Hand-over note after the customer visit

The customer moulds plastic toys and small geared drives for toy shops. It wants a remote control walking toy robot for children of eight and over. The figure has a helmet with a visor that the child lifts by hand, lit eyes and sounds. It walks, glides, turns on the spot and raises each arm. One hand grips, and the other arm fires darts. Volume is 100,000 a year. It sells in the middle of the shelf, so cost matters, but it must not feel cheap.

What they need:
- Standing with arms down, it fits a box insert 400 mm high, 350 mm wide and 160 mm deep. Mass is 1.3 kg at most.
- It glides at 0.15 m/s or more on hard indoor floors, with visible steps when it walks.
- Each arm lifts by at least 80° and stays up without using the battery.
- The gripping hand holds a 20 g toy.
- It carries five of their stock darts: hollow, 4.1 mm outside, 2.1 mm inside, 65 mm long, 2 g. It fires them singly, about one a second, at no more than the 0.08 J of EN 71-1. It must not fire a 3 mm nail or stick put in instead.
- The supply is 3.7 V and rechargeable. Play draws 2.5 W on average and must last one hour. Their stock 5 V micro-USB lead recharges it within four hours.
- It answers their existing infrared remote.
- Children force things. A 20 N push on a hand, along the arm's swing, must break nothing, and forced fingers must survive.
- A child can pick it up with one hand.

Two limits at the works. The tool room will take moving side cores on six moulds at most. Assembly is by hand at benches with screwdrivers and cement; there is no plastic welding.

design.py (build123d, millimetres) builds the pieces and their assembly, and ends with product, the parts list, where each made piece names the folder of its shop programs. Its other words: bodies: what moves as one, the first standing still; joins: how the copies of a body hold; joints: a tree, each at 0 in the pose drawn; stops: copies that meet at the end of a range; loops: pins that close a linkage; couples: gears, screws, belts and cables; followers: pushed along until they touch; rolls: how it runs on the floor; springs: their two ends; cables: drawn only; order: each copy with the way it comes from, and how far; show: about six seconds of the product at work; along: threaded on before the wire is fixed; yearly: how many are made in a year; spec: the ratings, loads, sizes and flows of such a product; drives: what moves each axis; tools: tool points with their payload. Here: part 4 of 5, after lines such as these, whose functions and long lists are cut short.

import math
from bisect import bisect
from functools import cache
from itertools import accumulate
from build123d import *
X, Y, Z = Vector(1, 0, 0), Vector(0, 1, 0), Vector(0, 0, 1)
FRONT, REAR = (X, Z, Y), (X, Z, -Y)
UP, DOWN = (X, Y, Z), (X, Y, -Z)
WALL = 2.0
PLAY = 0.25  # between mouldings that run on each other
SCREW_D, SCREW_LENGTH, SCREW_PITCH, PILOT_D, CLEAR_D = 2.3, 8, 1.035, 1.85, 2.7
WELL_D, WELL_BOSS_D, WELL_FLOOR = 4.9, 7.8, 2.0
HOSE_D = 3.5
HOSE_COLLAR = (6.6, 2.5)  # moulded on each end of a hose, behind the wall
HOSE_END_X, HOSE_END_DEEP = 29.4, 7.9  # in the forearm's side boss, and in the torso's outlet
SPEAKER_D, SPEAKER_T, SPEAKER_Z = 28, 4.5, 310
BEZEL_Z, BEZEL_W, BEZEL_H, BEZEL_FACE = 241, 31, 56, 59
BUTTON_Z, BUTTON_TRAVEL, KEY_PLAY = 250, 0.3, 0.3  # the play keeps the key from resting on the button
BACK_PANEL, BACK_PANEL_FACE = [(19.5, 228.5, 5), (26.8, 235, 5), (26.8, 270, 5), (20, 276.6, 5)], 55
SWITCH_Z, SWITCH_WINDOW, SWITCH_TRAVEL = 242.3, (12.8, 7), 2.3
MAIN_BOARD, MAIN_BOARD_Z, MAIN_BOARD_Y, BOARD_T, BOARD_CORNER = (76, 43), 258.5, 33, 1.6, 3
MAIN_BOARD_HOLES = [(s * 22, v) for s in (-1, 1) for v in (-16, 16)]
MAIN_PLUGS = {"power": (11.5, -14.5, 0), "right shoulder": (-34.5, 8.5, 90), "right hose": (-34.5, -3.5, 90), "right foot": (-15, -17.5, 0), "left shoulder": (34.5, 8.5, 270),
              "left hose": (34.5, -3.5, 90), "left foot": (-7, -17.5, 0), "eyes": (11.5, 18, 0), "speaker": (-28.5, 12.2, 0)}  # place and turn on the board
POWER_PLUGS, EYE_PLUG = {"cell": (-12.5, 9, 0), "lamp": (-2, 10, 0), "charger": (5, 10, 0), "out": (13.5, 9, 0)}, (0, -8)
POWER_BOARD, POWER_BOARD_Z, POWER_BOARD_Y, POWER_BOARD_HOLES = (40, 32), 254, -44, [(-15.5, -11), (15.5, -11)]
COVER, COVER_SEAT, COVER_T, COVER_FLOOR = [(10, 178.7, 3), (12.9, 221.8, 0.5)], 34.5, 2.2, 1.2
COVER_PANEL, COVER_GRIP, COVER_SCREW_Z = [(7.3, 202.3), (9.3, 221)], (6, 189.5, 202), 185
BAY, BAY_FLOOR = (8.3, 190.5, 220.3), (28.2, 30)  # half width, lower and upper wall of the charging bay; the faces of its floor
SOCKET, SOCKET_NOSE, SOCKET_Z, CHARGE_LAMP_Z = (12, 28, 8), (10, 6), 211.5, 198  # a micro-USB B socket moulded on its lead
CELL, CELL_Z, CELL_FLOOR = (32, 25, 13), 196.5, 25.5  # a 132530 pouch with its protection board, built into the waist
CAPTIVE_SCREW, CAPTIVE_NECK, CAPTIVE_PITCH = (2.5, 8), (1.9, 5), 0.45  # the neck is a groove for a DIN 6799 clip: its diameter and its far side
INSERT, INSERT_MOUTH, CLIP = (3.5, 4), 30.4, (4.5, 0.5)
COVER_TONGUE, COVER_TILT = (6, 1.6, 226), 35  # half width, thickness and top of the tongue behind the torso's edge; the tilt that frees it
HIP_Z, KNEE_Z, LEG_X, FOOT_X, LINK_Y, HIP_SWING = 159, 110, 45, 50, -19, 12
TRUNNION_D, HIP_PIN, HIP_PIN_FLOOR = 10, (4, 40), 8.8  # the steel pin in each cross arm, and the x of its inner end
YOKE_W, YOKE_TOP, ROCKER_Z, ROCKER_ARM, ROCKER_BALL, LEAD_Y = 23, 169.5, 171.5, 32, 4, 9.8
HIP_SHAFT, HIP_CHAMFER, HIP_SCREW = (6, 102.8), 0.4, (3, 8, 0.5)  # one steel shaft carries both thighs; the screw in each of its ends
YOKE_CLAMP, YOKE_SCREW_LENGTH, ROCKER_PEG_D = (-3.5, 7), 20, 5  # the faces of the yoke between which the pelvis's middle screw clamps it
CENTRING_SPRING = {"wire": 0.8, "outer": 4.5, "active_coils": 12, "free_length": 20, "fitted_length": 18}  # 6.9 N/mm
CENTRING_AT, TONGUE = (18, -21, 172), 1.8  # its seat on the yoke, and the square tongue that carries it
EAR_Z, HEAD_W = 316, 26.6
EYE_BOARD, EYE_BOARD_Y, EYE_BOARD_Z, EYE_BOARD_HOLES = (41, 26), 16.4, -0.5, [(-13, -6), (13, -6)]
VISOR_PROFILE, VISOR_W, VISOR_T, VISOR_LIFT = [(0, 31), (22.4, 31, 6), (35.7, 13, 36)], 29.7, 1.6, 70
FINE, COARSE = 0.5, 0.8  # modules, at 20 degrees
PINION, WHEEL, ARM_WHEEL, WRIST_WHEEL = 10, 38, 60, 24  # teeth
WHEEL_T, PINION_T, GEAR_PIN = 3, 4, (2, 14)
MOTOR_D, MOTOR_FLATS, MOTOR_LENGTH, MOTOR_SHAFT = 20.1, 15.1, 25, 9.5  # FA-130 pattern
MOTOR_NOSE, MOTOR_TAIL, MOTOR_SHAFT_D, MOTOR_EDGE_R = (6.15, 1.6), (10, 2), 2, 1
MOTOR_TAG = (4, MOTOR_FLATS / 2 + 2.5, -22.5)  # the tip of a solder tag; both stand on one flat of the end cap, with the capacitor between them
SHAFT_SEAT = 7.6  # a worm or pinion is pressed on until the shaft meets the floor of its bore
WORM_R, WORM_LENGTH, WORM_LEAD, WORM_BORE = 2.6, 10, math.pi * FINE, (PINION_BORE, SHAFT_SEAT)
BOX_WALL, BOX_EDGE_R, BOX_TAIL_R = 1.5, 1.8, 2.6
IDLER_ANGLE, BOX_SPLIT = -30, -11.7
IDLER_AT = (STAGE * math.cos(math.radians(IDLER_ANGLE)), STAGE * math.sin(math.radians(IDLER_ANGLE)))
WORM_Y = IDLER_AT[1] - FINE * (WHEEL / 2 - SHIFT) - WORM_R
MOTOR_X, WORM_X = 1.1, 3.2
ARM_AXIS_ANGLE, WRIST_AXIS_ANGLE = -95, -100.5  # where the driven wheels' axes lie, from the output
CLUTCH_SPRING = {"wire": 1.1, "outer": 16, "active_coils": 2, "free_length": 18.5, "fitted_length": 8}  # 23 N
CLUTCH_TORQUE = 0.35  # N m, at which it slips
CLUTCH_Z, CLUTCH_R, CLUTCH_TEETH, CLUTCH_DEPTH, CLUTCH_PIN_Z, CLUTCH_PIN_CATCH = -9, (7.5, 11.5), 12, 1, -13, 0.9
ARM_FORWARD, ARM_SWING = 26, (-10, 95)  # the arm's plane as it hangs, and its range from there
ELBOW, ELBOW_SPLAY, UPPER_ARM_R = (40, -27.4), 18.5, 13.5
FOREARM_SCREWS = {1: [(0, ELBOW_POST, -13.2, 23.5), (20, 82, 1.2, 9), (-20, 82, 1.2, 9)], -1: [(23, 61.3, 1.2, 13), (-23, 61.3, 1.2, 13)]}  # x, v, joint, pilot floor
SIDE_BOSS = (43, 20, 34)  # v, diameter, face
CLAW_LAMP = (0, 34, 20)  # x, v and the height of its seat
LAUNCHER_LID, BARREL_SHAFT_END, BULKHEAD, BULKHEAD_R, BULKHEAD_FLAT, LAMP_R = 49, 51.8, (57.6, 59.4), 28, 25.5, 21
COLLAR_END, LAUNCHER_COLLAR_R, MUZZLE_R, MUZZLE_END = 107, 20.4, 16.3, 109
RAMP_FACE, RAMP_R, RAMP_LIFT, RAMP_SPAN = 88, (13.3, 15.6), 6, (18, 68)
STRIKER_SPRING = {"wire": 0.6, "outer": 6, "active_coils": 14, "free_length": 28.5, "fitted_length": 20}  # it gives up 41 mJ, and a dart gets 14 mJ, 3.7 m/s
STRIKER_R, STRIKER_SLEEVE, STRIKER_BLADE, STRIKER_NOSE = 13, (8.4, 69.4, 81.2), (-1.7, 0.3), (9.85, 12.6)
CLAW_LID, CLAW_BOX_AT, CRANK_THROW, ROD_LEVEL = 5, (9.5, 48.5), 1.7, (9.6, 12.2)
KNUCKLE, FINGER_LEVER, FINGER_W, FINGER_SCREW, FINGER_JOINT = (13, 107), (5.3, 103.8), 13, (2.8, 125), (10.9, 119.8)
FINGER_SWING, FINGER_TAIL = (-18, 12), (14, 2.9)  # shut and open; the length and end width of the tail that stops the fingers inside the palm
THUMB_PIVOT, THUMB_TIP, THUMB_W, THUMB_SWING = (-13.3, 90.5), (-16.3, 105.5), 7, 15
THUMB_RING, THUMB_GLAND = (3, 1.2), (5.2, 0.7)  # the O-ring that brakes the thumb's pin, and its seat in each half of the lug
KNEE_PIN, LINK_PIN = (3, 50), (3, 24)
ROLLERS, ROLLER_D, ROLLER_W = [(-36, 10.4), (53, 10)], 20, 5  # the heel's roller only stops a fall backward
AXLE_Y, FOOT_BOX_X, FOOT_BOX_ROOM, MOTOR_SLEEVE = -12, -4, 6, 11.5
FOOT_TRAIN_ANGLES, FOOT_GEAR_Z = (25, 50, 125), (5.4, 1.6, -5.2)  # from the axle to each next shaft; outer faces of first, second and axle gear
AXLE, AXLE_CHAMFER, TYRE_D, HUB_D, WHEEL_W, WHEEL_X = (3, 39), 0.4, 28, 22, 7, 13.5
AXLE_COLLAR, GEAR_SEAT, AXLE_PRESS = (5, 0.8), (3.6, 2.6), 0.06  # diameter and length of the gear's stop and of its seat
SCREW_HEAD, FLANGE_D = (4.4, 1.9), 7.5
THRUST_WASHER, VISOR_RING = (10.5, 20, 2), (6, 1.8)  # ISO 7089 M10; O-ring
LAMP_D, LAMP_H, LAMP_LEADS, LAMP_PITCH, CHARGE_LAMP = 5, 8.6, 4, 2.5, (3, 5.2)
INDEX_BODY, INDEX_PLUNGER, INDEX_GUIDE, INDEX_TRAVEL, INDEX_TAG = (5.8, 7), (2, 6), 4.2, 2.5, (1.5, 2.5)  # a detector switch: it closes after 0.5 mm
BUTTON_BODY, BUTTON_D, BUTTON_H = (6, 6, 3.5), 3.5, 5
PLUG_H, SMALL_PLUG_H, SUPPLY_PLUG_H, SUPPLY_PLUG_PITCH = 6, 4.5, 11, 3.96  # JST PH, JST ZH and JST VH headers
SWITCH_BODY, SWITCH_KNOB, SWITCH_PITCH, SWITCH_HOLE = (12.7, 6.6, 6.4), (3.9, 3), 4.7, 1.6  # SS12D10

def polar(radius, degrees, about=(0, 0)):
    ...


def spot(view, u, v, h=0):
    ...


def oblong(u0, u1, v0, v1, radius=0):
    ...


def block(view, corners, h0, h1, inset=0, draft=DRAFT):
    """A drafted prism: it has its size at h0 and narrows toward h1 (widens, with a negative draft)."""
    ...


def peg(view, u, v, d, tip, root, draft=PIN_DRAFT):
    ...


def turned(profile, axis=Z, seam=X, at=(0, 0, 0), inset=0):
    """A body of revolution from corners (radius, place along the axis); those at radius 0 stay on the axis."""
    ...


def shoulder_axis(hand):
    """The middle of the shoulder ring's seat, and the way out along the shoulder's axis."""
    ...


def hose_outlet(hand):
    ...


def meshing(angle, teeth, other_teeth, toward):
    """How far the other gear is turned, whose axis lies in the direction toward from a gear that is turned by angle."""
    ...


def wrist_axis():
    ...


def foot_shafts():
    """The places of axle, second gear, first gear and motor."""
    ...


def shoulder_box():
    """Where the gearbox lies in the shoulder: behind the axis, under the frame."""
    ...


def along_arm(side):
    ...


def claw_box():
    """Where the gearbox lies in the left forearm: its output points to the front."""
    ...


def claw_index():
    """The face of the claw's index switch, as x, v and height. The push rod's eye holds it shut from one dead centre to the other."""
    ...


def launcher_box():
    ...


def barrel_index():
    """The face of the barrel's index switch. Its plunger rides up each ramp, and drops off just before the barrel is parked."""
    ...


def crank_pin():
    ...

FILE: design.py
# ======== Switch slider, axle, springs and boards


def make_switch_slider():
    """Origin: on the switch's face, z toward the back."""
    (width, height), (knob_w, knob_h) = SWITCH_WINDOW, SWITCH_KNOB
    wall = BACK_PANEL_FACE - WALL + POWER_BOARD_Y - SWITCH_BODY[2]
    thumb = (width - SWITCH_TRAVEL) / 2 - 0.4  # the switch reaches its ends before the slider meets the window's
    with BuildPart() as slider:
        add(block(UP, oblong(-width / 2 - 2.5, width / 2 + 2.5, -height / 2 - 1.5, height / 2 + 1.5, 1), wall - 1.4, wall - 0.2, draft=0))
        add(block(UP, oblong(-3, 3, -3, 3, 1), wall - 1, 0.3, draft=0))
        add(block(UP, oblong(-thumb, thumb, PLAY - height / 2, height / 2 - PLAY, 1.5), wall - 0.5, wall + 1.6, draft=0))
        add([block(UP, oblong(x - 0.5, x + 0.5, -2.6, 2.6), wall + 1.5, wall + 2.2, draft=8) for x in (-3, -1, 1, 3)])
        add(block(UP, oblong(-knob_w / 2, knob_w / 2, -knob_w / 2, knob_w / 2), 0, knob_h + 0.3, 0.01, 0), mode=Mode.SUBTRACT)
    return slider.part


def pin(d, length, chamfer):
    with BuildPart() as part:
        add(turned([(0, 0), (d / 2 - chamfer, 0), (d / 2, chamfer), (d / 2, length - chamfer), (d / 2 - chamfer, length), (0, length)]))
    return part.part


def axle_profile():
    """Its collar stops the gear, whose seat is wider than the wheels' knurls that it must pass."""
    (d, length), c, (collar_d, collar), (seat_d, seat) = AXLE, AXLE_CHAMFER, AXLE_COLLAR, GEAR_SEAT
    r, start = d / 2, length / 2 + FOOT_BOX_X + FOOT_GEAR_Z[2]
    return [(0, 0), (r - c, 0), (r, c), (r, start), (collar_d / 2, start), (collar_d / 2, start + collar), (seat_d / 2, start + collar), (seat_d / 2, start + collar + seat),
            (r, start + collar + seat + 0.5), (r, length - c), (r - c, length), (0, length)]


def make_axle():
    with BuildPart() as axle:
        add(turned(axle_profile()))
    return axle.part


def coil(spring):
    with BuildPart() as tube:
        with BuildSketch():
            Circle(spring["outer"] / 2)
            Circle(spring["outer"] / 2 - spring["wire"], mode=Mode.SUBTRACT)
        extrude(amount=spring["fitted_length"])
    return tube.part


def make_clutch_spring():
    return coil(CLUTCH_SPRING)


def make_striker_spring():
    return coil(STRIKER_SPRING)


def make_centring_spring():
    return coil(CENTRING_SPRING)


def board(size, holes, terminals=()):
    with BuildPart() as laminate:
        with BuildSketch():
            RectangleRounded(*size, BOARD_CORNER)
            with Locations(*holes):
                Circle(CLEAR_D / 2, mode=Mode.SUBTRACT)
            for terminal in terminals:
                with Locations(terminal):
                    Circle(SWITCH_HOLE / 2, mode=Mode.SUBTRACT)
        extrude(amount=BOARD_T)
    return laminate.part


def make_main_board():
    return board(MAIN_BOARD, MAIN_BOARD_HOLES)


def make_power_board():
    rows = [((0, SWITCH_Z - POWER_BOARD_Z), SWITCH_PITCH), (POWER_PLUGS["cell"][:2], SUPPLY_PLUG_PITCH)]
    return board(POWER_BOARD, POWER_BOARD_HOLES, [(x + k * pitch, y) for (x, y), pitch in rows for k in (-1, 0, 1)])


def make_eye_board():
    return board(EYE_BOARD, EYE_BOARD_HOLES)


# ======== Bought parts


def pan_screw(shank, head_d, head_h):
    """A cross-recessed screw; shank is its profile from the tip to the head."""
    with BuildPart() as screw:
        add(turned([(0, shank[0][1]), *shank, (head_d / 2, 0), (head_d / 2, 1.1), (1.45, head_h), (0, head_h)]))
        with BuildSketch(Plane.XY.offset(head_h)):
            Rectangle(2.4, 0.55)
            Rectangle(0.55, 2.4)
        extrude(amount=-1, mode=Mode.SUBTRACT)
    return screw.part


def tapping_shank(length):
    return [(0.25, -length), (SCREW_D / 2, 1.84 - length), (SCREW_D / 2, 0)]


def make_screw():
    return pan_screw(tapping_shank(SCREW_LENGTH), *SCREW_HEAD)


def make_yoke_screw():
    return pan_screw(tapping_shank(YOKE_SCREW_LENGTH), *SCREW_HEAD)


def make_flanged_screw():
    return pan_screw(tapping_shank(SCREW_LENGTH), FLANGE_D, SCREW_HEAD[1])


def make_hip_screw():
    d, length, _ = HIP_SCREW
    return pan_screw([(d / 2 - 0.35, -length), (d / 2, 0.35 - length), (d / 2, 0)], FLANGE_D, 2.3)


def make_cover_screw():
    (d, length), (neck_d, neck), width = CAPTIVE_SCREW, CAPTIVE_NECK, CLIP[1] + 0.04
    return pan_screw([(d / 2 - 0.3, -length), (d / 2, 0.3 - length), (d / 2, -neck), (neck_d / 2, -neck), (neck_d / 2, width - neck), (d / 2, width - neck), (d / 2, 0)], 5, 2.1)


def make_cover_insert():
    with BuildPart() as insert:
        add(turned(oblong(CAPTIVE_SCREW[0] / 2, INSERT[0] / 2, -INSERT[1], 0)))
    return insert.part


def make_cover_clip():
    with BuildPart() as clip:
        with BuildSketch():
            Circle(CLIP[0] / 2)
            Circle(CAPTIVE_NECK[0] / 2, mode=Mode.SUBTRACT)
            Rectangle(CLIP[0], 1.6, align=(Align.MIN, Align.CENTER), mode=Mode.SUBTRACT)
        extrude(amount=CLIP[1])
    return clip.part


def make_gear_pin():
    return pin(*GEAR_PIN, 0.2)


def make_hip_pin():
    return pin(*HIP_PIN, 0.4)


def make_knee_pin():
    return pin(*KNEE_PIN, 0.3)


def make_link_pin():
    return pin(*LINK_PIN, 0.3)


def make_thrust_washer():
    bore, outside, thick = THRUST_WASHER
    with BuildPart() as washer:
        add(turned(oblong(bore / 2, outside / 2, 0, thick)))
    return washer.part


def make_visor_ring():
    return o_ring(*VISOR_RING)


def make_thumb_ring():
    return o_ring(*THUMB_RING)


def o_ring(bore, cord):
    with BuildPart() as ring:
        Torus((bore + cord) / 2, cord / 2)
    return ring.part


def make_motor():
    tail, (x, tip, z) = -MOTOR_LENGTH - MOTOR_TAIL[1], MOTOR_TAG
    with BuildPart() as can:
        with BuildSketch() as plan:
            Circle(MOTOR_D / 2)
            Rectangle(MOTOR_D, MOTOR_FLATS, mode=Mode.INTERSECT)
            fillet(plan.vertices(), MOTOR_EDGE_R + 0.2)
        extrude(amount=-MOTOR_LENGTH)
        fillet(can.edges().filter_by(Axis.Z, reverse=True), MOTOR_EDGE_R)
        add([peg(UP, 0, 0, MOTOR_NOSE[0], MOTOR_NOSE[1], 0, 0), peg(UP, 0, 0, MOTOR_TAIL[0], tail, -MOTOR_LENGTH, 0)])
        add([block(FRONT, oblong(way * x - 0.15, way * x + 0.15, z - 1, z + 1), MOTOR_FLATS / 2, tip, draft=0) for way in (1, -1)])
        add(peg(FRONT, 0, z, 4, MOTOR_FLATS / 2, MOTOR_FLATS / 2 + 1.8, 0))
        add(peg(UP, 0, 0, MOTOR_SHAFT_D + 0.04, MOTOR_NOSE[1], 0.9 - MOTOR_LENGTH, 0), mode=Mode.SUBTRACT)
    return can.part


def make_motor_rotor():
    with BuildPart() as rotor:
        add(peg(UP, 0, 0, MOTOR_SHAFT_D, MOTOR_SHAFT, 1 - MOTOR_LENGTH, 0))
    return rotor.part


def led(d, height):
    r = d / 2
    with BuildPart() as lamp:
        add(turned([(0, 0), (r + 0.4, 0), (r + 0.4, 1), (r, 1), (r, height, r - 0.01), (0, height)]))
        add([block(UP, oblong(x - 0.25, x + 0.25, -0.25, 0.25), 0, -LAMP_LEADS, draft=0) for x in (-LAMP_PITCH / 2, LAMP_PITCH / 2)])
    return lamp.part


def make_lamp():
    return led(LAMP_D, LAMP_H)


def make_charge_lamp():
    return led(*CHARGE_LAMP)


def make_hose_collar():
    with BuildPart() as collar:
        add(turned(oblong(HOSE_D / 2, HOSE_COLLAR[0] / 2, 0, HOSE_COLLAR[1])))
    return collar.part


def make_speaker():
    r = SPEAKER_D / 2
    with BuildPart() as speaker:
        add(turned([(0, 1.2), (4, 1.2), (r - 2, 0.3), (r - 2, 0), (r, 0), (r, 2), (r - 3, 2), (8, 3.2), (8, SPEAKER_T), (0, SPEAKER_T)]))
    return speaker.part


def pouch(size, radius, along):
    with BuildPart() as part:
        Box(*size)
        fillet(part.edges().filter_by(along), radius)
    return part.part


def make_cell():
    return pouch(CELL, 1.5, Axis.X)


def make_charging_socket():
    (width, height), shoulder, nose = SOCKET_NOSE, SOCKET[1] / 2, BAY_FLOOR[1] - BAY_FLOOR[0]
    with BuildPart() as socket:
        add(pouch(SOCKET, 1, Axis.Y))
        add(block(REAR, oblong(-width / 2, width / 2, -height / 2, height / 2, 1), shoulder, shoulder + nose, draft=0))
        with Locations((0, -shoulder - nose, 0)):
            Box(6.9, 10, 1.85, mode=Mode.SUBTRACT)  # micro-USB B mouth
    return socket.part


def make_index_switch():
    """Origin: on its face."""
    (side, length), (x, tag) = INDEX_BODY, INDEX_TAG
    with BuildPart() as body:
        Box(side, side, length, align=(Align.CENTER, Align.CENTER, Align.MAX))
        add([block(UP, oblong(way * x - 0.15, way * x + 0.15, -0.5, 0.5), -length, -length - tag, draft=0) for way in (1, -1)])
        add(peg(UP, 0, 0, INDEX_PLUNGER[0] + 0.1, -INDEX_GUIDE - INDEX_TRAVEL, 1, 0), mode=Mode.SUBTRACT)
    return body.part


def make_index_plunger():
    r, height = INDEX_PLUNGER[0] / 2, INDEX_PLUNGER[1]
    with BuildPart() as plunger:
        add(turned([(0, -INDEX_GUIDE), (r, -INDEX_GUIDE), (r, height, r - 0.01), (0, height)]))
    return plunger.part


def switch_body(size, room):
    """A small switch on z = 0, with the room in which its knob moves."""
    with BuildPart() as body:
        Box(*size, align=(Align.CENTER, Align.CENTER, Align.MIN))
        add(room, mode=Mode.SUBTRACT)
    return body.part


def make_standby_switch():
    return switch_body(BUTTON_BODY, peg(UP, 0, 0, BUTTON_D + 0.1, 1.5 - BUTTON_TRAVEL, BUTTON_H, 0))


def make_standby_plunger():
    with BuildPart() as plunger:
        add(peg(UP, 0, 0, BUTTON_D, 1.5, BUTTON_H, 0))
    return plunger.part


def make_power_switch():
    half, reach = SWITCH_KNOB[0] / 2, (SWITCH_KNOB[0] + SWITCH_TRAVEL) / 2
    return switch_body(SWITCH_BODY, block(UP, oblong(-reach, reach, -half - 0.05, half + 0.05), 0.95, 9, draft=0))


def make_power_switch_knob():
    half = SWITCH_KNOB[0] / 2
    with BuildPart() as knob:
        add(block(UP, oblong(-half, half, -half, half), 1, SWITCH_BODY[2] + SWITCH_KNOB[1], draft=0))
    return knob.part


# ======== Where everything lies. Copies are numbered right before left

SIDES = {1: "right", -1: "left"}
NUMBER = {1: 1, -1: 2}


def frame(origin, z_dir, x_dir=None):
    return Plane(origin, x_dir=x_dir, z_dir=z_dir).location


def point(place, *local):
    return (place * Pos(*local)).position if local else place.position


def heading(place, local):
    return point(place, *local) - place.position


def screw_on(view, u, v, h):
    """A screw whose head bears at height h and whose shank points down the view."""
    return frame(spot(view, u, v, h), view[2])


def screw_in_well(view, u, v, joint):
    return screw_on(view, u, v, joint + WELL_FLOOR)


def arm_train(box, wheel_angle, wheel_teeth, toward):
    """The places of an arm gearbox's parts, with all teeth in mesh from the driven wheel back to the worm."""
    output = meshing(wheel_angle, wheel_teeth, PINION, toward)
    idler, pitch = meshing(output, WHEEL, PINION, IDLER_ANGLE), 360 / WHEEL
    tooth_x = IDLER_AT[0] + FINE * WHEEL / 2 * math.radians((idler + 90 + pitch / 2) % pitch - pitch / 2)
    return {"box": box, "output": box * Rot(0, 0, output), "idler": box * Pos(*IDLER_AT, BOX_SPLIT - WHEEL_T / 2) * Rot(0, 0, idler),
            "motor": box * frame((MOTOR_X, WORM_Y, BOX_SPLIT), X, Z),
            "worm": box * frame((WORM_X, WORM_Y, BOX_SPLIT), X, Y) * Rot(0, 0, 360 * (WORM_X - tooth_x) / WORM_LEAD)}


def foot_train(boot):
    box = boot * frame((FOOT_BOX_X, AXLE_Y, TYRE_D / 2), X, Y)
    _, second, first, motor = foot_shafts()
    turns = list(accumulate(FOOT_TRAIN_ANGLES, lambda angle, toward: meshing(angle, WHEEL, PINION, toward), initial=0))
    downward = lambda at, z, angle: box * Pos(*at, z) * Rot(0, 0, angle) * Rot(180, 0, 0)
    return {"box": box, "axle gear": box * Pos(0, 0, FOOT_GEAR_Z[2]), "second": downward(second, FOOT_GEAR_Z[1], turns[1]), "first": downward(first, FOOT_GEAR_Z[0], turns[2]),
            "pinion": downward(motor, FOOT_BOX_ROOM + BOX_WALL - MOTOR_SHAFT + SHAFT_SEAT, turns[3]), "motor": downward(motor, FOOT_BOX_ROOM + BOX_WALL, 180)}


HEAD = Pos(0, 0, EAR_Z)
SHOULDERS = {hand: frame(*shoulder_axis(hand), Y.cross(shoulder_axis(hand)[1])) for hand in SIDES}
HUB_ANGLES = {1: ARM_FORWARD, -1: 180 - ARM_FORWARD}
HUBS = {hand: SHOULDERS[hand] * Rot(0, 0, HUB_ANGLES[hand]) for hand in SIDES}
ARMS = {hand: HUBS[hand] * frame((0, 0, 0), -X, Z) for hand in SIDES}
FOREARMS = {hand: ARMS[hand] * Pos(ELBOW[0], 0, ELBOW[1]) * Rot(0, -ELBOW_SPLAY, 0) for hand in SIDES}
LAUNCHER, CLAW = FOREARMS[1] * frame((0, 0, 0), -Z, -Y), FOREARMS[-1]
THIGHS, BOOTS = ({hand: Pos(hand * x, 0, 0) for hand in SIDES} for x in (LEG_X, FOOT_X))
ARM_TRAINS = {**{f"{side} shoulder": arm_train(SHOULDERS[hand] * shoulder_box(), HUB_ANGLES[hand] - 180, ARM_WHEEL, ARM_AXIS_ANGLE - 180) for hand, side in SIDES.items()},
              "barrel": arm_train(LAUNCHER * launcher_box(), 0, WRIST_WHEEL, WRIST_AXIS_ANGLE + 180),
              "claw crank": arm_train(CLAW * claw_box(), 0, WRIST_WHEEL, WRIST_AXIS_ANGLE + 180)}
FOOT_TRAINS = {hand: foot_train(BOOTS[hand]) for hand in SIDES}
ARM_BOXES, MOTORS = [train["box"] for train in ARM_TRAINS.values()], [train["motor"] for train in (*ARM_TRAINS.values(), *FOOT_TRAINS.values())]
CRANK = ARM_TRAINS["claw crank"]["box"] * Pos(*wrist_axis())
LAMPS = [LAUNCHER * Pos(-LAMP_R, 0, BULKHEAD[0] - 1), CLAW * frame(spot(along_arm(-1), *CLAW_LAMP[:2], CLAW_LAMP[2] - 1), -Y, -Z)]
HOSE_COLLARS = [*(frame(mouth - out * HOSE_END_DEEP, out) for mouth, out in map(hose_outlet, SIDES)), *(arm * frame((HOSE_END_X, 0, -SIDE_BOSS[0]), X) for arm in FOREARMS.values())]
MAIN_PCB, EYE_PCB = frame((0, MAIN_BOARD_Y, MAIN_BOARD_Z), Y, -X), HEAD * frame((0, EYE_BOARD_Y, EYE_BOARD_Z), Y, -X)
POWER_PCB = frame((0, POWER_BOARD_Y + BOARD_T, POWER_BOARD_Z), -Y, X)
STANDBY_SWITCH, POWER_SWITCH = MAIN_PCB * Pos(0, BUTTON_Z - MAIN_BOARD_Z, BOARD_T), POWER_PCB * Pos(0, SWITCH_Z - POWER_BOARD_Z, BOARD_T)
CELL_AT, SOCKET_AT = Pos(0, CELL_FLOOR - CELL[1] / 2, CELL_Z), Pos(0, SOCKET[1] / 2 - BAY_FLOOR[0], SOCKET_Z)
CHARGE_LAMP_AT = frame((0, 1 - BAY_FLOOR[0], CHARGE_LAMP_Z), -Y, X)
COVER_PIVOT, COVER_WAY = (0, -COVER_SEAT - COVER_TONGUE[1], COVER_TONGUE[2] - 2.5), Vector(0, *polar(1, -90 - COVER_TILT))
INDEXES = [LAUNCHER * Pos(*barrel_index()), CLAW * frame(spot(along_arm(-1), *claw_index()), X, Z)]
CENTRING_SEATS = [frame((hand * CENTRING_AT[0], *CENTRING_AT[1:]), Y) for hand in SIDES]


# ======== The product

WHITE, BLACK, ORANGE, PALE, SMOKED, AMBER = "#f2f2f0 plastic", "#17171a plastic", "#e8960f plastic", "#dde3ee plastic", "#0e0e12 plastic", "#d9780a plastic"
NATURAL = "#ebe7da plastic"
MOULDINGS = {
    ("ABS", WHITE): ["Torso front", "Torso rear", "Collar grille", "Power cover", "Pelvis front", "Pelvis rear", "Head front", "Head rear", "Right forearm front",
                     "Right forearm rear", "Left forearm front", "Left forearm rear", "Muzzle ring", "Hip yoke", "Right thigh outer", "Right thigh inner", "Left thigh outer",
                     "Left thigh inner", "Right boot outer", "Right boot inner", "Left boot outer", "Left boot inner", "Sole", "Shoulder frame", "Launcher bulkhead",
                     "Gearbox case", "Gearbox lid"],
    ("ABS", ORANGE): ["Back band", "Chest band right", "Chest band left", "Back tab", "Chest bezel", "Chest key", "Switch slider", "Cover panel", "Carry handle", "Ear cap", "Barrel",
                      "Launcher collar", "Wrist ring front", "Wrist ring rear", "Palm front", "Palm rear", "Fingers front", "Fingers rear", "Thumb front", "Thumb rear", "Thigh pad", "Leg link"],
    ("ABS", BLACK): ["Back disc", "Back cap", "Waist front", "Waist rear", "Right shoulder ring", "Left shoulder ring", "Upper arm", "Upper arm cover", "Heel trim", "Instep trim"],
    ("ABS", PALE): ["Shoulder dome"],
    ("PC", SMOKED): ["Visor", "Face lens"],
    ("PC", AMBER): ["Right lamp window", "Left lamp window"],
    ("acetal (POM)", NATURAL): ["Worm", "Motor pinion", "Compound gear", "Output gear", "Axle gear", "Arm wheel", "Clutch plate", "Barrel gear", "Ramp wheel", "Striker",
                                "Crank wheel", "Push rod", "Hip rocker", "Foot gearbox case", "Foot gearbox lid", "Wheel", "Roller"],
    ("rubber", "black rubber"): ["Tyre"]}
OTHER_MADE = {("cold-heading steel C10C", "zinc steel"): ["Axle"], ("spring steel", "steel"): ["Clutch spring", "Striker spring", "Centring spring"],
              ("bolt steel 23MnB4", "zinc steel"): ["Hip shaft"], ("foam", "black rubber"): ["Cell pad"],
              ("FR4", "green plastic"): ["Main board", "Power board", "Eye board"]}
MOTOR = "130 brushed DC motor 3.7 V 1.5 W 8000 rpm with knurled shaft and 100 nF suppression capacitor"
TAPPING = f"TAPPING {SCREW_D}x{SCREW_LENGTH}"
SCREW_PLACES = ["Torso", "Grille", "Main board", "Power board", "Waist", "Pelvis", "Handle", "Head", "Eye board", "Upper arm", "Frame", "Gearbox", "Gearbox lid", "Right forearm",
                "Left forearm", "Palm", "Finger", "Thumb", "Thigh", "Boot", "Foot gearbox"]
BOUGHT = {
    **{f"{place} screw": {"bought": TAPPING} for place in SCREW_PLACES},
    "Flanged screw": {"bought": "flange-head tapping screw 2.3 x 8", "finish": "zinc steel", "material": "steel",
                      "threads": [{"male": True, "d": SCREW_D, "pitch": -SCREW_PITCH, "from": [0, 0, 0], "to": [0, 0, -SCREW_LENGTH]}]},
    "Yoke screw": {"bought": f"TAPPING {SCREW_D}x{YOKE_SCREW_LENGTH}"},
    "Hip screw": {"bought": "flange-head screw DIN 967 M3 x 8 with locking patch", "finish": "zinc steel", "material": "steel",
                  "threads": [{"male": True, "d": HIP_SCREW[0], "pitch": HIP_SCREW[2], "from": [0, 0, 0], "to": [0, 0, -HIP_SCREW[1]]}]},
    "Cover screw": {"bought": "captive pan-head screw M2.5 x 8 with a groove for its clip", "finish": "zinc steel", "material": "steel",
                    "threads": [{"male": True, "d": CAPTIVE_SCREW[0], "pitch": CAPTIVE_PITCH, "from": [0, 0, -CAPTIVE_NECK[1]], "to": [0, 0, -CAPTIVE_SCREW[1]]}]},
    "Cover insert": {"bought": f"INSERT M{CAPTIVE_SCREW[0]}x{INSERT[1]}"}, "Cover clip": {"bought": f"DIN6799 {CAPTIVE_NECK[0]}"}, "Charge lamp": {"bought": "LED 3"},
    **{name: {"bought": "detector switch 5.8 x 5.8, normally open, 0.3 N, with sprung plunger", "finish": "black plastic", "material": "PA6"} for name in ("Index switch", "Index plunger")},
    **{name: {"bought": "ISO2338 {}x{}".format(*size)} for name, size in
       (("Gear pin", GEAR_PIN), ("Foot gear pin", GEAR_PIN), ("Crank pin", GEAR_PIN), ("Clutch pin", GEAR_PIN), ("Hip pin", HIP_PIN), ("Knee pin", KNEE_PIN), ("Link pin", LINK_PIN))},
    "Thrust washer": {"bought": "ISO7089 M10"}, "Visor ring": {"bought": "ORING {}x{}".format(*VISOR_RING)}, "Lamp": {"bought": "LED 5"},
    "Thumb ring": {"bought": "ORING {}x{}".format(*THUMB_RING)},
    "Motor": {"bought": MOTOR, "finish": "zinc steel", "material": "steel", "grams": 16.2}, "Motor rotor": {"bought": MOTOR, "finish": "steel", "material": "steel", "grams": 0.8},
    "Hose collar": {"bought": "strain relief collar, moulded on the 3.5 mm hose", "finish": "black plastic", "material": "PVC"},
    "Speaker": {"bought": "speaker 28 mm 8 ohm 0.5 W", "finish": "black plastic", "material": "ABS", "grams": 5},
    "Cell": {"bought": "lithium polymer cell 132530 3.7 V 0.9 Ah 8 C with protection board, thermistor and JST VH plug", "finish": "aluminium", "material": "aluminium", "grams": 19},
    "Charging socket": {"bought": "micro-USB B socket 5 V on a lead", "finish": "black plastic", "material": "PVC", "grams": 3},
    **{name: {"bought": "tactile switch 6 x 6 x 5, 1.6 N", "finish": "black plastic", "material": "PA6"} for name in ("Standby switch", "Standby plunger")},
    **{name: {"bought": "slide switch SS12D10, 3 A, detented", "finish": "steel", "material": "PA6"} for name in ("Power switch", "Power switch knob")}}


def copies(name, *numbers):
    return [f"{name}-{n}" for n in numbers]


def batch(name, size, k=1):
    """The k-th set of so many copies."""
    return copies(name, *range(size * (k - 1) + 1, size * k + 1))


def each(k, *names):
    return [f"{name}-{k}" for name in names]


def halves(hand, piece):
    """The inner and the outer shell of a thigh or boot."""
    return each(1, *(f"{SIDES[hand].capitalize()} {piece} {half}" for half in ("inner", "outer")))


def shoulder_ring(hand):
    return f"{SIDES[hand].capitalize()} shoulder ring-1"


def hinge(name, on, at, axis, moves=None, **more):
    return {"name": name, "type": "hinge", "on": on, "moves": moves or name, "at": at, "axis": axis, **more}


def slide(name, on, at, axis, travel, **more):
    return {**hinge(name, on, at, axis, range=travel, **more), "type": "slide"}


def couple(follows, drive, ratio, *between):
    return {"follows": follows, "drive": drive, "ratio": ratio, "between": between}


def drive(joint, motor, ratio, efficiency, peak=None):
    """A 130 motor gives 0.75 mN m at 8000 rpm and 0.4 A, and 1.7 mN m at its bridge's limit of 0.74 A."""
    return {"joint": joint, "by": each(motor, "Motor", "Motor rotor"), "rated": round(0.00075 * ratio * efficiency, 3),
            "peak": peak or round(0.0017 * ratio * efficiency, 2), "speed": round(8000 * 6 / ratio)}


def put(names, way=None, travel=0, **more):
    return {"put": [names] if isinstance(names, str) else names, **({"from": way, "travel": travel} if way else {}), **more}


def group(name, *steps):
    return {"group": name, "steps": list(steps)}


def in_claw(x, v, h=0):
    return point(CLAW, *spot(along_arm(-1), x, v, h))


UNSCREWED = round(360 * (CAPTIVE_NECK[1] - COVER_FLOOR - CLIP[1]) / CAPTIVE_PITCH)
STAGE_RATIO, CLAW_AXIS, BARREL_AXIS = WHEEL / PINION, heading(CLAW, -Y), heading(LAUNCHER, Z)
BODIES = {
    "trunk": ["Torso front-1"],
    "visor": ["Visor-1"], "standby key": ["Chest key-1"], "standby plunger": ["Standby plunger-1"], "power slider": ["Switch slider-1", "Power switch knob-1"],
    "cover screw": each(1, "Cover screw", "Cover clip"), "power cover": each(1, "Power cover", "Cover panel"),
    "right arm": [*each(1, "Right forearm front", "Right forearm rear", "Right lamp window", "Launcher bulkhead", "Launcher collar", "Muzzle ring", "Striker spring", "Lamp", "Index switch"),
                  *batch("Right forearm screw", 3)],
    "left arm": [*each(1, "Left forearm front", "Left forearm rear", "Left lamp window", "Wrist ring front", "Wrist ring rear", "Palm front", "Palm rear", "Palm screw", "Crank pin", "Thumb ring"),
                 "Lamp-2", "Index switch-2", *batch("Left forearm screw", 2)],
    "barrel index": ["Index plunger-1"], "claw index": ["Index plunger-2"],
    "barrel": [*each(1, "Barrel", "Ramp wheel", "Barrel gear"), "Flanged screw-1"], "striker": ["Striker-1"], "claw crank": ["Crank wheel-1"], "push rod": ["Push rod-1"],
    "fingers": each(1, "Fingers front", "Fingers rear", "Finger screw"), "thumb": each(1, "Thumb front", "Thumb rear", "Thumb screw"), "rocker": ["Hip rocker-1"]}

JOINTS = [
    hinge("visor", "trunk", point(HEAD), X, range=[0, VISOR_LIFT], holds_by=["Visor ring-1", "Visor-1"]),
    slide("standby key", "trunk", (0, BEZEL_FACE, BUTTON_Z), -Y, [0, KEY_PLAY + BUTTON_TRAVEL]),
    slide("standby plunger", "trunk", point(STANDBY_SWITCH), -Y, [0, BUTTON_TRAVEL]),
    slide("power slider", "trunk", point(POWER_SWITCH), -X, [0, SWITCH_TRAVEL], holds_by=["Power switch knob-1", "Power switch-1"]),
    # The screw comes off its thread in the insert, and its clip then keeps it in the cover. The cover tilts about its tongue and is drawn out
    {**hinge("cover screw", "trunk", (0, -COVER_SEAT, COVER_SCREW_Z), -Y, range=[0, UNSCREWED], pitch=CAPTIVE_PITCH, comes_out=True), "type": "screw"},
    {**hinge("power cover", "trunk", COVER_PIVOT, COVER_WAY, about=-X, range={"turn": [0, COVER_TILT], "slide": [0, 40]}, comes_out=True,
             after={"cover screw": UNSCREWED, "power cover.turn": COVER_TILT}, holds_by=["Cover screw-1", "Power cover-1"]), "type": "turn-slide"},
    *(slide(name, arm, point(place), heading(place, -Z), [0, INDEX_TRAVEL]) for name, arm, place in zip(("barrel index", "claw index"), ("right arm", "left arm"), INDEXES)),
    hinge("rocker", "trunk", (0, 0, ROCKER_Z), Z, range=[-5, 5]),
    *(hinge(f"{side} shoulder", "trunk", point(SHOULDERS[hand]), heading(SHOULDERS[hand], Z * hand), f"{side} arm", range=ARM_SWING) for hand, side in SIDES.items()),
    hinge("barrel", "right arm", point(LAUNCHER, 0, 0, RAMP_FACE), BARREL_AXIS),
    slide("striker", "right arm", point(LAUNCHER, STRIKER_R, 0, RAMP_FACE), -BARREL_AXIS, [0, RAMP_LIFT]),
    hinge("claw crank", "left arm", point(CRANK), CLAW_AXIS),
    hinge("push rod", "claw crank", in_claw(*crank_pin(), ROD_LEVEL[0]), CLAW_AXIS),
    hinge("fingers", "left arm", in_claw(*KNUCKLE), CLAW_AXIS, range=FINGER_SWING),
    hinge("thumb", "left arm", in_claw(*THUMB_PIVOT), CLAW_AXIS, range=[-THUMB_SWING, THUMB_SWING], holds_by=["Thumb ring-1", "Thumb front-1"])]
LOOPS = [{"between": ["push rod", "fingers"], "at": in_claw(*FINGER_LEVER, ROD_LEVEL[0]), "axis": CLAW_AXIS}]
STOPS = [*({"joint": "thumb", "at": end, "between": ["Thumb front-1", "Wrist ring front-1"]} for end in (-THUMB_SWING, THUMB_SWING)),
         {"joint": "fingers", "at": FINGER_SWING[1], "between": ["Fingers rear-1", "Palm rear-1"]},
         {"joint": "visor", "at": VISOR_LIFT, "between": ["Visor-1", "Head rear-1"]}, {"joint": "standby key", "at": 0, "between": ["Chest key-1", "Chest bezel-1"]},
         {"joint": "standby plunger", "at": BUTTON_TRAVEL, "between": ["Standby plunger-1", "Standby switch-1"]},
         {"joint": "cover screw", "at": UNSCREWED, "between": ["Cover clip-1", "Power cover-1"]}]
COUPLES = []
JOINS = [*([f"{trim}-1", f"{shell}-1", "glue"] for trim, shell in (
    ("Back band", "Torso rear"), ("Back tab", "Torso rear"), ("Chest band right", "Torso front"), ("Chest band left", "Torso front"), ("Chest bezel", "Torso front"),
    ("Cover panel", "Power cover"), ("Face lens", "Head front"), ("Right lamp window", "Right forearm front"), ("Left lamp window", "Left forearm front"),
    ("Muzzle ring", "Launcher collar"), ("Charge lamp", "Waist rear"), ("Index switch", "Launcher bulkhead"))),
    ["Index switch-2", "Left forearm front-1", "glue"], *([pad, "Cell-1", "glue"] for pad in batch("Cell pad", 2)),
    ["Cover insert-1", "Waist rear-1", "press"], ["Cover clip-1", "Cover screw-1", "snap"], ["Hip shaft-1", "Hip yoke-1", "press"],
    # Barrel, slider and foot motors are light push fits; the muzzle ring, the torso's wall and the boots' ribs keep them in
    ["Barrel-1", "Ramp wheel-1", "press"], ["Lamp-1", "Launcher bulkhead-1", "glue"], ["Lamp-2", "Left forearm front-1", "glue"],
    ["Switch slider-1", "Power switch knob-1", "press"], ["Standby switch-1", "Main board-1", "solder"], ["Power switch-1", "Power board-1", "solder"]]

# The four arm gearboxes: joint, the body that carries the gearbox, the driven wheel, and its ratio to the output gear
ARM_DRIVES = [("right shoulder", "trunk", "Arm wheel-1", -ARM_WHEEL / PINION), ("left shoulder", "trunk", "Arm wheel-2", ARM_WHEEL / PINION),
              ("barrel", "right arm", "Barrel gear-1", -WRIST_WHEEL / PINION), ("claw crank", "left arm", "Crank wheel-1", -WRIST_WHEEL / PINION)]
for k, (joint, carrier, wheel, ratio) in enumerate(ARM_DRIVES, 1):
    output, idler, worm = each(k, "Output gear", "Compound gear", "Worm")
    BODIES[carrier] += [*each(k, "Gearbox case", "Gearbox lid", "Motor"), *batch("Gear pin", 2, k), *batch("Gearbox screw", 2, k), f"Gearbox lid screw-{k}"]
    BODIES |= {f"{joint} output": [output], f"{joint} idler": [idler], f"{joint} worm": [worm, f"Motor rotor-{k}"]}
    JOINTS += [hinge(f"{joint} {part}", carrier, point(place), heading(place, Z)) for part, place in ARM_TRAINS[joint].items() if part in ("output", "idler", "worm")]
    COUPLES += [couple(f"{joint} output", joint, ratio, output, wheel), couple(f"{joint} idler", f"{joint} output", -STAGE_RATIO, idler, output),
                couple(f"{joint} worm", f"{joint} idler", -WHEEL, worm, idler)]
    JOINS.append([worm, f"Motor rotor-{k}", "press"])

for hand, side in SIDES.items():
    k, x, train = NUMBER[hand], hand * LEG_X, FOOT_TRAINS[hand]
    first, second = copies("Compound gear", 3 + 2 * k, 4 + 2 * k)
    BODIES[f"{side} arm"] += each(k, "Shoulder dome", "Upper arm", "Upper arm cover", "Upper arm screw", "Thrust washer", "Clutch spring", "Arm wheel", "Clutch plate", "Clutch pin")
    BODIES[f"{side} arm"].append(f"Hose collar-{2 + k}")
    BODIES |= {f"{side} thigh": [*halves(hand, "thigh"), f"Thigh pad-{k}", *batch("Thigh screw", 2, k)], f"{side} link": [f"Leg link-{k}"],
               f"{side} boot": [*halves(hand, "boot"), *each(k, "Heel trim", "Instep trim", "Sole", "Knee pin", "Link pin", "Foot gearbox case", "Foot gearbox lid"),
                                f"Motor-{4 + k}", *batch("Boot screw", 4, k), *batch("Foot gear pin", 2, k), *batch("Foot gearbox screw", 2, k)],
               f"{side} wheels": [*each(k, "Axle", "Axle gear"), *batch("Wheel", 2, k), *batch("Tyre", 2, k)],
               f"{side} foot second": [second], f"{side} foot first": [first], f"{side} foot pinion": [f"Motor pinion-{k}", f"Motor rotor-{4 + k}"],
               f"{side} heel roller": [f"Roller-{2 * k - 1}"], f"{side} toe roller": [f"Roller-{2 * k}"]}
    swing = [-HIP_SWING, HIP_SWING]
    JOINTS += [hinge(f"{side} hip", "trunk", (x, 0, HIP_Z), X, f"{side} thigh", range=swing, holds_by="load"),
               hinge(f"{side} knee", f"{side} thigh", (x, 0, KNEE_Z), X, f"{side} boot", range=swing),
               hinge(f"{side} link", "trunk", (x, LINK_Y, HIP_Z), X, range=swing), hinge(f"{side} wheels", f"{side} boot", point(train["box"]), X),
               *(hinge(f"{side} foot {part}", f"{side} boot", point(train[part]), X) for part in ("second", "first", "pinion")),
               *(hinge(f"{side} {end} roller", f"{side} boot", (hand * FOOT_X, y, z), X) for end, (y, z) in zip(("heel", "toe"), ROLLERS))]
    LOOPS += [{"between": [f"{side} link", f"{side} boot"], "at": (x, LINK_Y, KNEE_Z), "axis": X},
              {"between": [f"{side} thigh", "rocker"], "type": "slot", "at": (hand * ROCKER_ARM, 0, ROCKER_Z), "axis": X,
               "along": Vector(hand * (HIP_Z - ROCKER_Z), 0, ROCKER_ARM).normalized()}]
    STOPS += [{"joint": f"{side} hip", "at": end, "between": [halves(hand, "thigh")[0], "Hip yoke-1"]} for end in swing]
    STOPS += [{"joint": f"{side} shoulder", "at": end, "between": [f"Shoulder dome-{k}", shoulder_ring(hand)]} for end in ARM_SWING]
    COUPLES += [couple(f"{side} foot second", f"{side} wheels", -STAGE_RATIO, second, f"Axle gear-{k}"), couple(f"{side} foot first", f"{side} foot second", -STAGE_RATIO, first, second),
                couple(f"{side} foot pinion", f"{side} foot first", -STAGE_RATIO, f"Motor pinion-{k}", first)]
    JOINS += [[f"Back disc-{k}", "Torso rear-1", "glue"], [f"Back cap-{k}", "Torso rear-1", "glue"], *([f"Sole-{k}", half, "snap"] for half in halves(hand, "boot")),
              *([trim, halves(hand, piece)[1], "glue"] for trim, piece in zip(each(k, "Thigh pad", "Heel trim", "Instep trim"), ("thigh", "boot", "boot"))),
              [f"Motor-{4 + k}", f"Foot gearbox lid-{k}", "press"], [f"Motor pinion-{k}", f"Motor rotor-{4 + k}", "press"],
              *([part, f"Axle-{k}", "press"] for part in (f"Axle gear-{k}", *batch("Wheel", 2, k))), *([*each(n, "Tyre", "Wheel"), "press"] for n in (2 * k - 1, 2 * k))]


def gearbox_steps(k):
    up, along = heading(ARM_BOXES[k - 1], Z), heading(ARM_BOXES[k - 1], X)
    return [group(f"motor {k}", put(each(k, "Motor", "Motor rotor")), put(f"Worm-{k}", along, 15)),
            group(f"gearbox {k}", put(f"Gearbox case-{k}"), put(batch("Gear pin", 2, k), up, 25),
                  *(put(part, up, 30) for part in (f"@motor {k}", *each(k, "Compound gear", "Output gear", "Gearbox lid"))), put(f"Gearbox lid screw-{k}", -up, 25))]


def gearbox_fitting(k):
    back = heading(ARM_BOXES[k - 1], -Z)
    return [put(f"@gearbox {k}", back, 50), put(batch("Gearbox screw", 2, k), back, 50)]


def launcher_steps():
    ahead = BARREL_AXIS
    return [group("launcher collar", put("Launcher collar-1"), put("Muzzle ring-1", -ahead, 25)),
            group("launcher", put("Launcher bulkhead-1"), put("Lamp-1", -ahead, 35), *(put(part, ahead, 50) for part in (each(1, "Index switch", "Index plunger"), *each(1, "Striker spring", "Striker", "Ramp wheel"))),
                  put("Barrel gear-1", -ahead, 25), put("Flanged screw-1", -ahead, 30), *gearbox_fitting(3), put("Barrel-1", ahead, 25), put("@launcher collar", ahead, 35)),
            group("right forearm", put("Right forearm front-1"), put("Right lamp window-1", heading(FOREARMS[1], Y), 15), put("@launcher", heading(FOREARMS[1], -Y), 70))]


def claw_steps():
    front, rear = CLAW_AXIS, -CLAW_AXIS
    return [group("fingers", put("Fingers front-1"), put("Fingers rear-1", rear, 10), put("Finger screw-1", rear, 25)),
            group("left forearm", put("Left forearm front-1"), put("Left lamp window-1", front, 15),
                  *(put(part, rear, 60) for part in ("Lamp-2", each(2, "Index switch", "Index plunger"), *each(1, "Wrist ring front", "Thumb ring", "Push rod", "Crank pin", "Crank wheel"))), *gearbox_fitting(4),
                  put("Wrist ring rear-1", rear, 50), put("@fingers", rear, 50), *(put(part, front, 50) for part in each(1, "Palm front", "Thumb front")),
                  *(put(part, rear, 50) for part in each(1, "Palm rear", "Thumb rear", "Palm screw", "Thumb screw")))]


def arm_steps(hand):
    k, side = NUMBER[hand], SIDES[hand]
    inward, across, rear = heading(SHOULDERS[hand], -Z), heading(ARMS[hand], Y), heading(FOREARMS[hand], -Y * hand)
    return [group(f"{side} arm", put(f"Upper arm-{k}"), put(f"Upper arm cover-{k}", across, 20), put(f"Upper arm screw-{k}", across, 25),
                  *(put(part, inward, 55) for part in (f"Shoulder dome-{k}", shoulder_ring(hand), *each(k, "Thrust washer", "Clutch spring", "Arm wheel", "Clutch plate"))),
                  put(f"Clutch pin-{k}", path=[across * 12.6, inward * 15], aside={part: -inward * (CLUTCH_PIN_CATCH + 0.1) for part in each(k, "Clutch plate", "Arm wheel")}),
                  put(f"Shoulder frame-{k}", inward, 30), put(batch("Frame screw", 3, k), inward, 45), *gearbox_fitting(k),
                  put(f"@{side} forearm", -rear, 80), put(f"Hose collar-{2 + k}", rear, 40), put(f"{side.capitalize()} forearm rear-1", rear, 70),
                  put(batch(f"{side.capitalize()} forearm screw", len(FOREARM_SCREWS[hand])), rear, 70))]


def leg_steps(hand):
    k, side, out = NUMBER[hand], SIDES[hand], X * hand
    (thigh_inner, thigh_outer), (boot_inner, boot_outer) = halves(hand, "thigh"), halves(hand, "boot")
    return [*(group(f"wheel {n}", put(f"Wheel-{n}"), put(f"Tyre-{n}", X * way, 12)) for n, way in ((2 * k - 1, 1), (2 * k, -1))),
            group(f"{side} axle", put(f"Axle-{k}"), put(f"Axle gear-{k}", X, 35)),
            group(f"{side} foot motor", put(f"Foot gearbox lid-{k}"), put(each(4 + k, "Motor", "Motor rotor"), X, 30), put(f"Motor pinion-{k}", -X, 15)),
            group(f"{side} foot drive", put(f"Foot gearbox case-{k}"),
                  *(put(part, X, 45) for part in (batch("Foot gear pin", 2, k), f"@{side} axle", *copies("Compound gear", 4 + 2 * k, 3 + 2 * k), f"@{side} foot motor")),
                  put(batch("Foot gearbox screw", 2, k), -X, 30), put(f"@wheel {2 * k - 1}", X, 30), put(f"@wheel {2 * k}", -X, 20)),
            # The motor's lead is laid in the open thigh, with its plug through the window at the hip
            group(f"{side} leg", put(boot_inner),
                  *(put(part, out, 80) for part in (batch("Roller", 2, k), f"@{side} foot drive", each(k, "Knee pin", "Link pin"), thigh_inner, f"Leg link-{k}", thigh_outer,
                                                    batch("Thigh screw", 2, k), boot_outer)),
                  put(batch("Boot screw", 4, k), -out, 60), put(f"Sole-{k}", -Z, 20), put(f"Heel trim-{k}", -Y, 35), put(f"Instep trim-{k}", Z + Y, 40))]


ORDER = [
    *(step for k in range(1, 5) for step in gearbox_steps(k)), *launcher_steps(), *claw_steps(), *arm_steps(1), *arm_steps(-1), *leg_steps(1), *leg_steps(-1),
    group("head", put("Head front-1"), put("Face lens-1", Y, 20), put("Eye board-1", -Y, 35), put(batch("Eye board screw", 2), -Y, 45), put("Visor-1", Y, 60),
          *(put(part, X * hand, 20) for hand, k in NUMBER.items() for part in each(k, "Visor ring", "Ear cap")), put("Head rear-1", -Y, 45), put(batch("Head screw", 2), -Y, 45)),
    group("cell", put("Cell-1"), put("Cell pad-1", Z, 5), put("Cell pad-2", -Z, 5)),
    group("waist rear", put("Waist rear-1"), put("Cover insert-1", -Y, 15), put(each(1, "Charging socket", "Charge lamp"), Y, 40)),
    group("waist", put("Waist front-1"), put("@cell", -Y, 35), put("@waist rear", -Y, 15), put(batch("Waist screw", 2), -Y, 50)),
    group("legs", put("Hip yoke-1"), put("Hip shaft-1", X, 105), put(batch("Centring spring", 2), Y, 35), put("Hip rocker-1", Z, 10),
          *(put(f"Hip pin-{k}", X * hand, 45) for hand, k in NUMBER.items()),
          *(put(part, X * hand, 50) for hand, side in SIDES.items() for part in (f"@{side} leg", *each(NUMBER[hand], "Hip screw", "Thigh pad")))),
    group("pelvis rear", put("Pelvis rear-1"), put("Carry handle-1", -Y, 10), put(batch("Handle screw", 2), Y, 70)),
    group("power cover", put("Power cover-1"), put("Cover panel-1", -Y, 5), put("Cover screw-1", -Y, 15), put("Cover clip-1", -X, 20)),
    group("lower body", put("Pelvis front-1"), *(put(part, -Y, 80) for part in ("@legs", "@waist", "@pelvis rear", [*batch("Pelvis screw", 2), "Yoke screw-1"], "@power cover"))),
    group("main board", put("Main board-1"), put(each(1, "Standby switch", "Standby plunger"), Y, 10)),
    group("power board", put("Power board-1"), put(each(1, "Power switch", "Power switch knob"), -Y, 10), put("Switch slider-1", -Y, 10)),
    group("chest key", put("Chest bezel-1"), put("Chest key-1", -Y, 35)),
    group("back", put("Torso rear-1"), *(put(part, Y, 80) for part in ("@power board", batch("Power board screw", 2), "Speaker-1", "Collar grille-1", batch("Grille screw", 2))),
          put([*each(1, "Back band", "Back tab"), *batch("Back disc", 2), *batch("Back cap", 2)], -Y, 20)),
    put("Torso front-1"), put(each(1, "Chest band right", "Chest band left"), Y, 20), put("@chest key", Y, 30),
    *(put(part, -Y, 150) for part in ("@main board", batch("Main board screw", 4), "@lower body", "@right arm", "@left arm", batch("Hose collar", 2), "@head", "@back", batch("Torso screw", 6)))]


def leads(d, colours, across, *runs, rows=1, onto=None):
    """Smooth wires, side by side from the direction across, through runs (body, frame, points in that frame).
    onto: the frame of a part with two terminals, the one at its +x, and the way in which the wires meet them."""
    stations = [(body, point(place, *local)) for body, place, *points in runs for local in points]
    if onto:
        part, (x, y, z), arrival = onto
        stations.append((stations[-1][0], point(part, 0, y, z)))
    chords = [(b - a) / (b - a).length ** 2 for (_, a), (_, b) in zip(stations, stations[1:])]
    ways = [(before + after).normalized() for before, after in zip(chords[:1] + chords, chords + chords[-1:])]
    sides = list(accumulate(ways, lambda side, way: (side - way * side.dot(way)).normalized(), initial=across))[1:]
    columns = len(colours) // rows
    offset = lambda k, side, way: (side * (k % columns - (columns - 1) / 2) + way.cross(side) * (k // columns - (rows - 1) / 2)) * 1.05 * d
    wires = [[[body, at + offset(k, side, way), way] for (body, at), side, way in zip(stations, sides, ways)] for k in range(len(colours))]
    if onto:
        for wire, terminal in zip(wires, sorted((point(part, way * x, y, z) for way in (1, -1)), key=sides[-1].dot)):
            wire[-1][1:] = terminal, heading(part, arrival).normalized()
    return [{"d": d, "finish": f"{colour} rubber", "through": wire} for colour, wire in zip(colours, wires)]


def in_trunk(*points, hand=1):
    return "trunk", Location(), *((hand * x, y, z) for x, y, z in points)


def from_plug(pcb, at, height=PLUG_H):
    """Straight out of a header on a board's underside."""
    return "trunk", pcb, (*at[:2], -height), (*at[:2], -height - 2.5)


def to_plug(pcb, at, height=PLUG_H):
    return "trunk", pcb, (*at[:2], -height - 2.5), (*at[:2], -height)


def service_loop(x):
    """The slack of a lead from the waist to the power board, folded into the chest."""
    return [(x, y, z) for y, z in ((8, 240), (8, 262), (5.8, 267.3), (0.5, 269.5), (-4.8, 267.3), (-7, 262), (-4, 234), (-6.2, 228.7), (-11.5, 226.5), (-16.8, 228.7), (-19, 234), (-19, 255), (-25, 262.5))]


HOSE_LOOPS = {1: ([(62.5, -4, 198.7)], [(-20.2, -40.4, -27.7), (0.2, -44, -35), (20.8, -39, -35.5), (39, -29.5, -36.3), (49.8, -20.7, -38.4), (53.3, -12, -40.4), (49.8, -3.5, -42.3), (41.3, 0, -43)]),
              -1: ([(61.5, -5, 195)], [(-23.5, 43.8, -33.8), (-3.8, 47.3, -48), (18.2, 42.5, -57), (34, 29.5, -60), (44.8, 18, -55.8), (48.5, 10.4, -50.6), (44.8, 3, -45.2), (37, 0.2, -43.1)])}
# Inside each forearm: to the motor, the lamp and the index switch
FOREARM_WIRES = {1: ([(24, 5, -41.5), (22, 12, -38.5), (19.3, 17.3, -37.3)], [(24.2, 6, -46.3), (17, 16.5, -52), (8, 20.8, -53.1), (4.5, 21, -53.1)],
                     [(23.5, 2.5, -46), (17.5, 7, -51.5), (12.8, 8.8, -55), (11.3, 9, -60), (11.3, 9, -63.5)]),
                 -1: ([(24, -4, -39), (18, -7.5, -29), (8, -8, -26), (-8, -8, -26.5), (-20, -7, -27), (-25, -1.5, -27)], [(24, -6, -41.5), (14, -12.5, -39.5), (5.5, -15.3, -35)],
                      [(24, -5, -39.5), (18, -9.5, -29), (8, -10, -27.5), (-8, -9, -30.5), (-19, -7, -32), (-24, -2.5, -37.5), (-24.3, -3, -44)])}
SHOULDER_WIRES = {1: [(35, 18, 261), (35.5, 13, 251), (35.5, 8, 247.2)], -1: [(-37.5, 18, 271), (-42.5, 13, 280), (-44.3, 8, 283.7)]}
FOOT_WIRES = {1: [(16.5, 17, 238), (20, 12, 226)], -1: [(3, 19, 240), (-9, 16.5, 233), (-19.5, 12.5, 221)]}
ONTO_MOTORS = [(motor, MOTOR_TAG, (0, -1, -1) if k >= len(ARM_BOXES) else -Y) for k, motor in enumerate(MOTORS)]
ONTO_LAMPS = [(lamp, (LAMP_PITCH / 2, 0, 0.5 - LAMP_LEADS), way) for lamp, way in zip((*LAMPS, CHARGE_LAMP_AT), (Y, -Y, Z))]
ONTO_INDEXES = [(index, (INDEX_TAG[0], 0, 0.5 - INDEX_BODY[1] - INDEX_TAG[1]), way) for index, way in zip(INDEXES, (Z, Y))]
TWIN, THREE, SIX = ("red", "black"), ("red", "black", "white"), ("red", "black", "yellow", "white", "green", "blue")
# Each lead that ends on the back shell has a loop of 100 mm or more, so that the shell can lie beside the robot while it is plugged in
CABLES = [
    *leads(1.4, THREE, Z, in_trunk((-CELL[0] / 2, 5, CELL_Z), (-18.5, 4.8, CELL_Z), (-23.5, -1, CELL_Z + 1), (-20, -6, 208), (-14.5, 0, 222), *service_loop(-12.5)),
           to_plug(POWER_PCB, POWER_PLUGS["cell"], SUPPLY_PLUG_H)),
    *leads(1, TWIN, X, in_trunk(*((0, SOCKET[1] - BAY_FLOOR[0] + y, SOCKET_Z) for y in (0, 3)), (1, 9, 217), *service_loop(4.5)), to_plug(POWER_PCB, POWER_PLUGS["charger"])),
    *leads(0.8, TWIN, X, from_plug(POWER_PCB, POWER_PLUGS["lamp"], SMALL_PLUG_H), in_trunk(*service_loop(-2.5)[::-1], (-7, -2, 222), (-8.5, -7, 208), (-4, -12, 199.5), (0, -19, CHARGE_LAMP_Z)),
           onto=ONTO_LAMPS[2]),
    *leads(1.6, TWIN, X, from_plug(POWER_PCB, POWER_PLUGS["out"], SUPPLY_PLUG_H),
           in_trunk((13.5, -22, 262), (13.5, -16, 252), (13.5, -14, 226), (13.5, -11.7, 220.3), (13.5, -6, 218), (13.5, -0.3, 220.3), (13.5, 2, 226), (13.5, 6, 256), (7, 12, 266), (-5, 10, 261), (-10.5, 9.5, 251.5), (-11.5, 13.5, 245.5)),
           to_plug(MAIN_PCB, MAIN_PLUGS["power"], SUPPLY_PLUG_H)),
    *leads(0.9, SIX, X, from_plug(MAIN_PCB, MAIN_PLUGS["eyes"], SMALL_PLUG_H), in_trunk((-8, 11, 278), (-1, 0, 286), (0, -2, 297), (0, 2, 305)), to_plug(EYE_PCB, EYE_PLUG, SMALL_PLUG_H)),
    *leads(0.9, TWIN, X, from_plug(MAIN_PCB, MAIN_PLUGS["speaker"], SMALL_PLUG_H),
           in_trunk((24, 15, 268), (19.5, 7, 256), (18.5, 3, 230), (18.5, -4, 222), (18.5, -11, 230), (19, -12, 266), (12, -21, 276), (2, -35, 279), (0, -41.3, 285), (0, -42.8, 291), (0, -44.8, 299), (0, -44.7, 305)))]
for hand, side in SIDES.items():
    k, (mouth, out), (free, loop), boss_v = NUMBER[hand], hose_outlet(1), HOSE_LOOPS[hand], SIDE_BOSS[0]
    arm, hose_end, past_seat = (f"{side} arm", FOREARMS[hand]), (HOSE_END_X, 0, -boss_v), (HOSE_END_X - 1.7, 0.4 * hand, 0.1 - boss_v)
    CABLES += [
        *leads(1, TWIN, Z, from_plug(MAIN_PCB, MAIN_PLUGS[f"{side} shoulder"]), in_trunk(*SHOULDER_WIRES[hand]), onto=ONTO_MOTORS[k - 1]),
        *leads(0.7, SIX, Z, from_plug(MAIN_PCB, MAIN_PLUGS[f"{side} hose"]),
               in_trunk((33, 17, 250), (32.5, 9, 240), (35.5, 1.5, 228), *(mouth + out * along for along in (-HOSE_END_DEEP - 1.5, -HOSE_END_DEEP)), hand=hand), rows=2),
        *leads(HOSE_D, ["black"], Y, in_trunk(*(mouth + out * along for along in (-HOSE_END_DEEP, 1, 4)), *free, hand=hand), (*arm, *loop, (33.5, 0, -boss_v), hose_end)),
        *(wire for n, (run, onto) in enumerate(zip(FOREARM_WIRES[hand], (ONTO_MOTORS[1 + k], ONTO_LAMPS[k - 1], ONTO_INDEXES[k - 1])))
          for wire in leads(0.7, SIX[2 * n:2 * n + 2], Z, (*arm, hose_end, past_seat, *run), onto=onto)),
        *leads(1, TWIN, X, from_plug(MAIN_PCB, MAIN_PLUGS[f"{side} foot"]), in_trunk(*FOOT_WIRES[hand]),
               in_trunk((23.3, 12, 205), (22.5, 13, 188), (18, 13, 172), (20.5, 10.5, 162), (25.5, LEAD_Y, HIP_Z), (28.5, LEAD_Y, HIP_Z), hand=hand),
               (f"{side} thigh", THIGHS[hand], (-hand * 11.5, LEAD_Y, HIP_Z), (-hand * 4, 11, 155), (0, 16.5, 144), (0, 16.5, 133), (0, 8.5, 122), (0, 6.6, 113), (0, 4, 105.5), (0, 1.2, 99.5)),
               (f"{side} boot", BOOTS[hand], (-hand * 5, 1.5, 91), (-hand * 3, 0, 76), (6, -1, 63), (18, -0.3, 55.5)), onto=ONTO_MOTORS[3 + k])]

ARM_RATIO = WHEEL * STAGE_RATIO
product = {
    "name": "Remote control walking toy robot ROBOT/03",
    "yearly": 100000,
    "pieces": {**{name: {"folder": name.lower().replace(" ", "_"), "material": material, "finish": finish}
                  for (material, finish), names in (MOULDINGS | OTHER_MADE).items() for name in names}, **BOUGHT},
    "bodies": BODIES, "joins": JOINS, "joints": JOINTS, "stops": STOPS, "loops": LOOPS, "couples": COUPLES,
    "followers": [{"joint": "striker", "between": ["Striker-1", "Ramp wheel-1"], "toward": -1},
                  {"joint": "standby plunger", "between": ["Standby plunger-1", "Chest key-1"], "toward": -1},
                  {"joint": "barrel index", "between": ["Index plunger-1", "Ramp wheel-1"], "toward": -1},
                  {"joint": "claw index", "between": ["Index plunger-2", "Push rod-1"], "toward": -1}],
    "springs": [{"copy": "Striker spring-1", "from": ["right arm", point(LAUNCHER, STRIKER_R, 0, BULKHEAD[1])],
                 "to": ["striker", point(LAUNCHER, STRIKER_R, 0, BULKHEAD[1] + STRIKER_SPRING["fitted_length"])]},
                *({"copy": f"Centring spring-{k}", "from": ["trunk", point(seat)], "to": ["rocker", point(seat, 0, 0, CENTRING_SPRING["fitted_length"])]}
                  for k, seat in enumerate(CENTRING_SEATS, 1))],
    "rolls": {"along": Y, "wheels": [wheel for hand, side in SIDES.items() for wheel in
                                     ([f"{side} wheels", f"Tyre-{2 * NUMBER[hand]}"], [f"{side} toe roller", f"Roller-{2 * NUMBER[hand]}"])]},
    "drives": [*(drive(joint, k, ARM_RATIO * abs(ratio), 0.35, CLUTCH_TORQUE if k < 3 else None) for k, (joint, _, _, ratio) in enumerate(ARM_DRIVES, 1)),
               *(drive(f"{side} wheels", 4 + NUMBER[hand], STAGE_RATIO**3, 0.73) for hand, side in SIDES.items())],
    "tools": [{"on": "Palm front-1", "at": in_claw(*KNUCKLE), "payload_kg": 0.02}, {"on": "Barrel-1", "at": point(LAUNCHER, 0, 0, MUZZLE_END), "payload_kg": 0.01}],
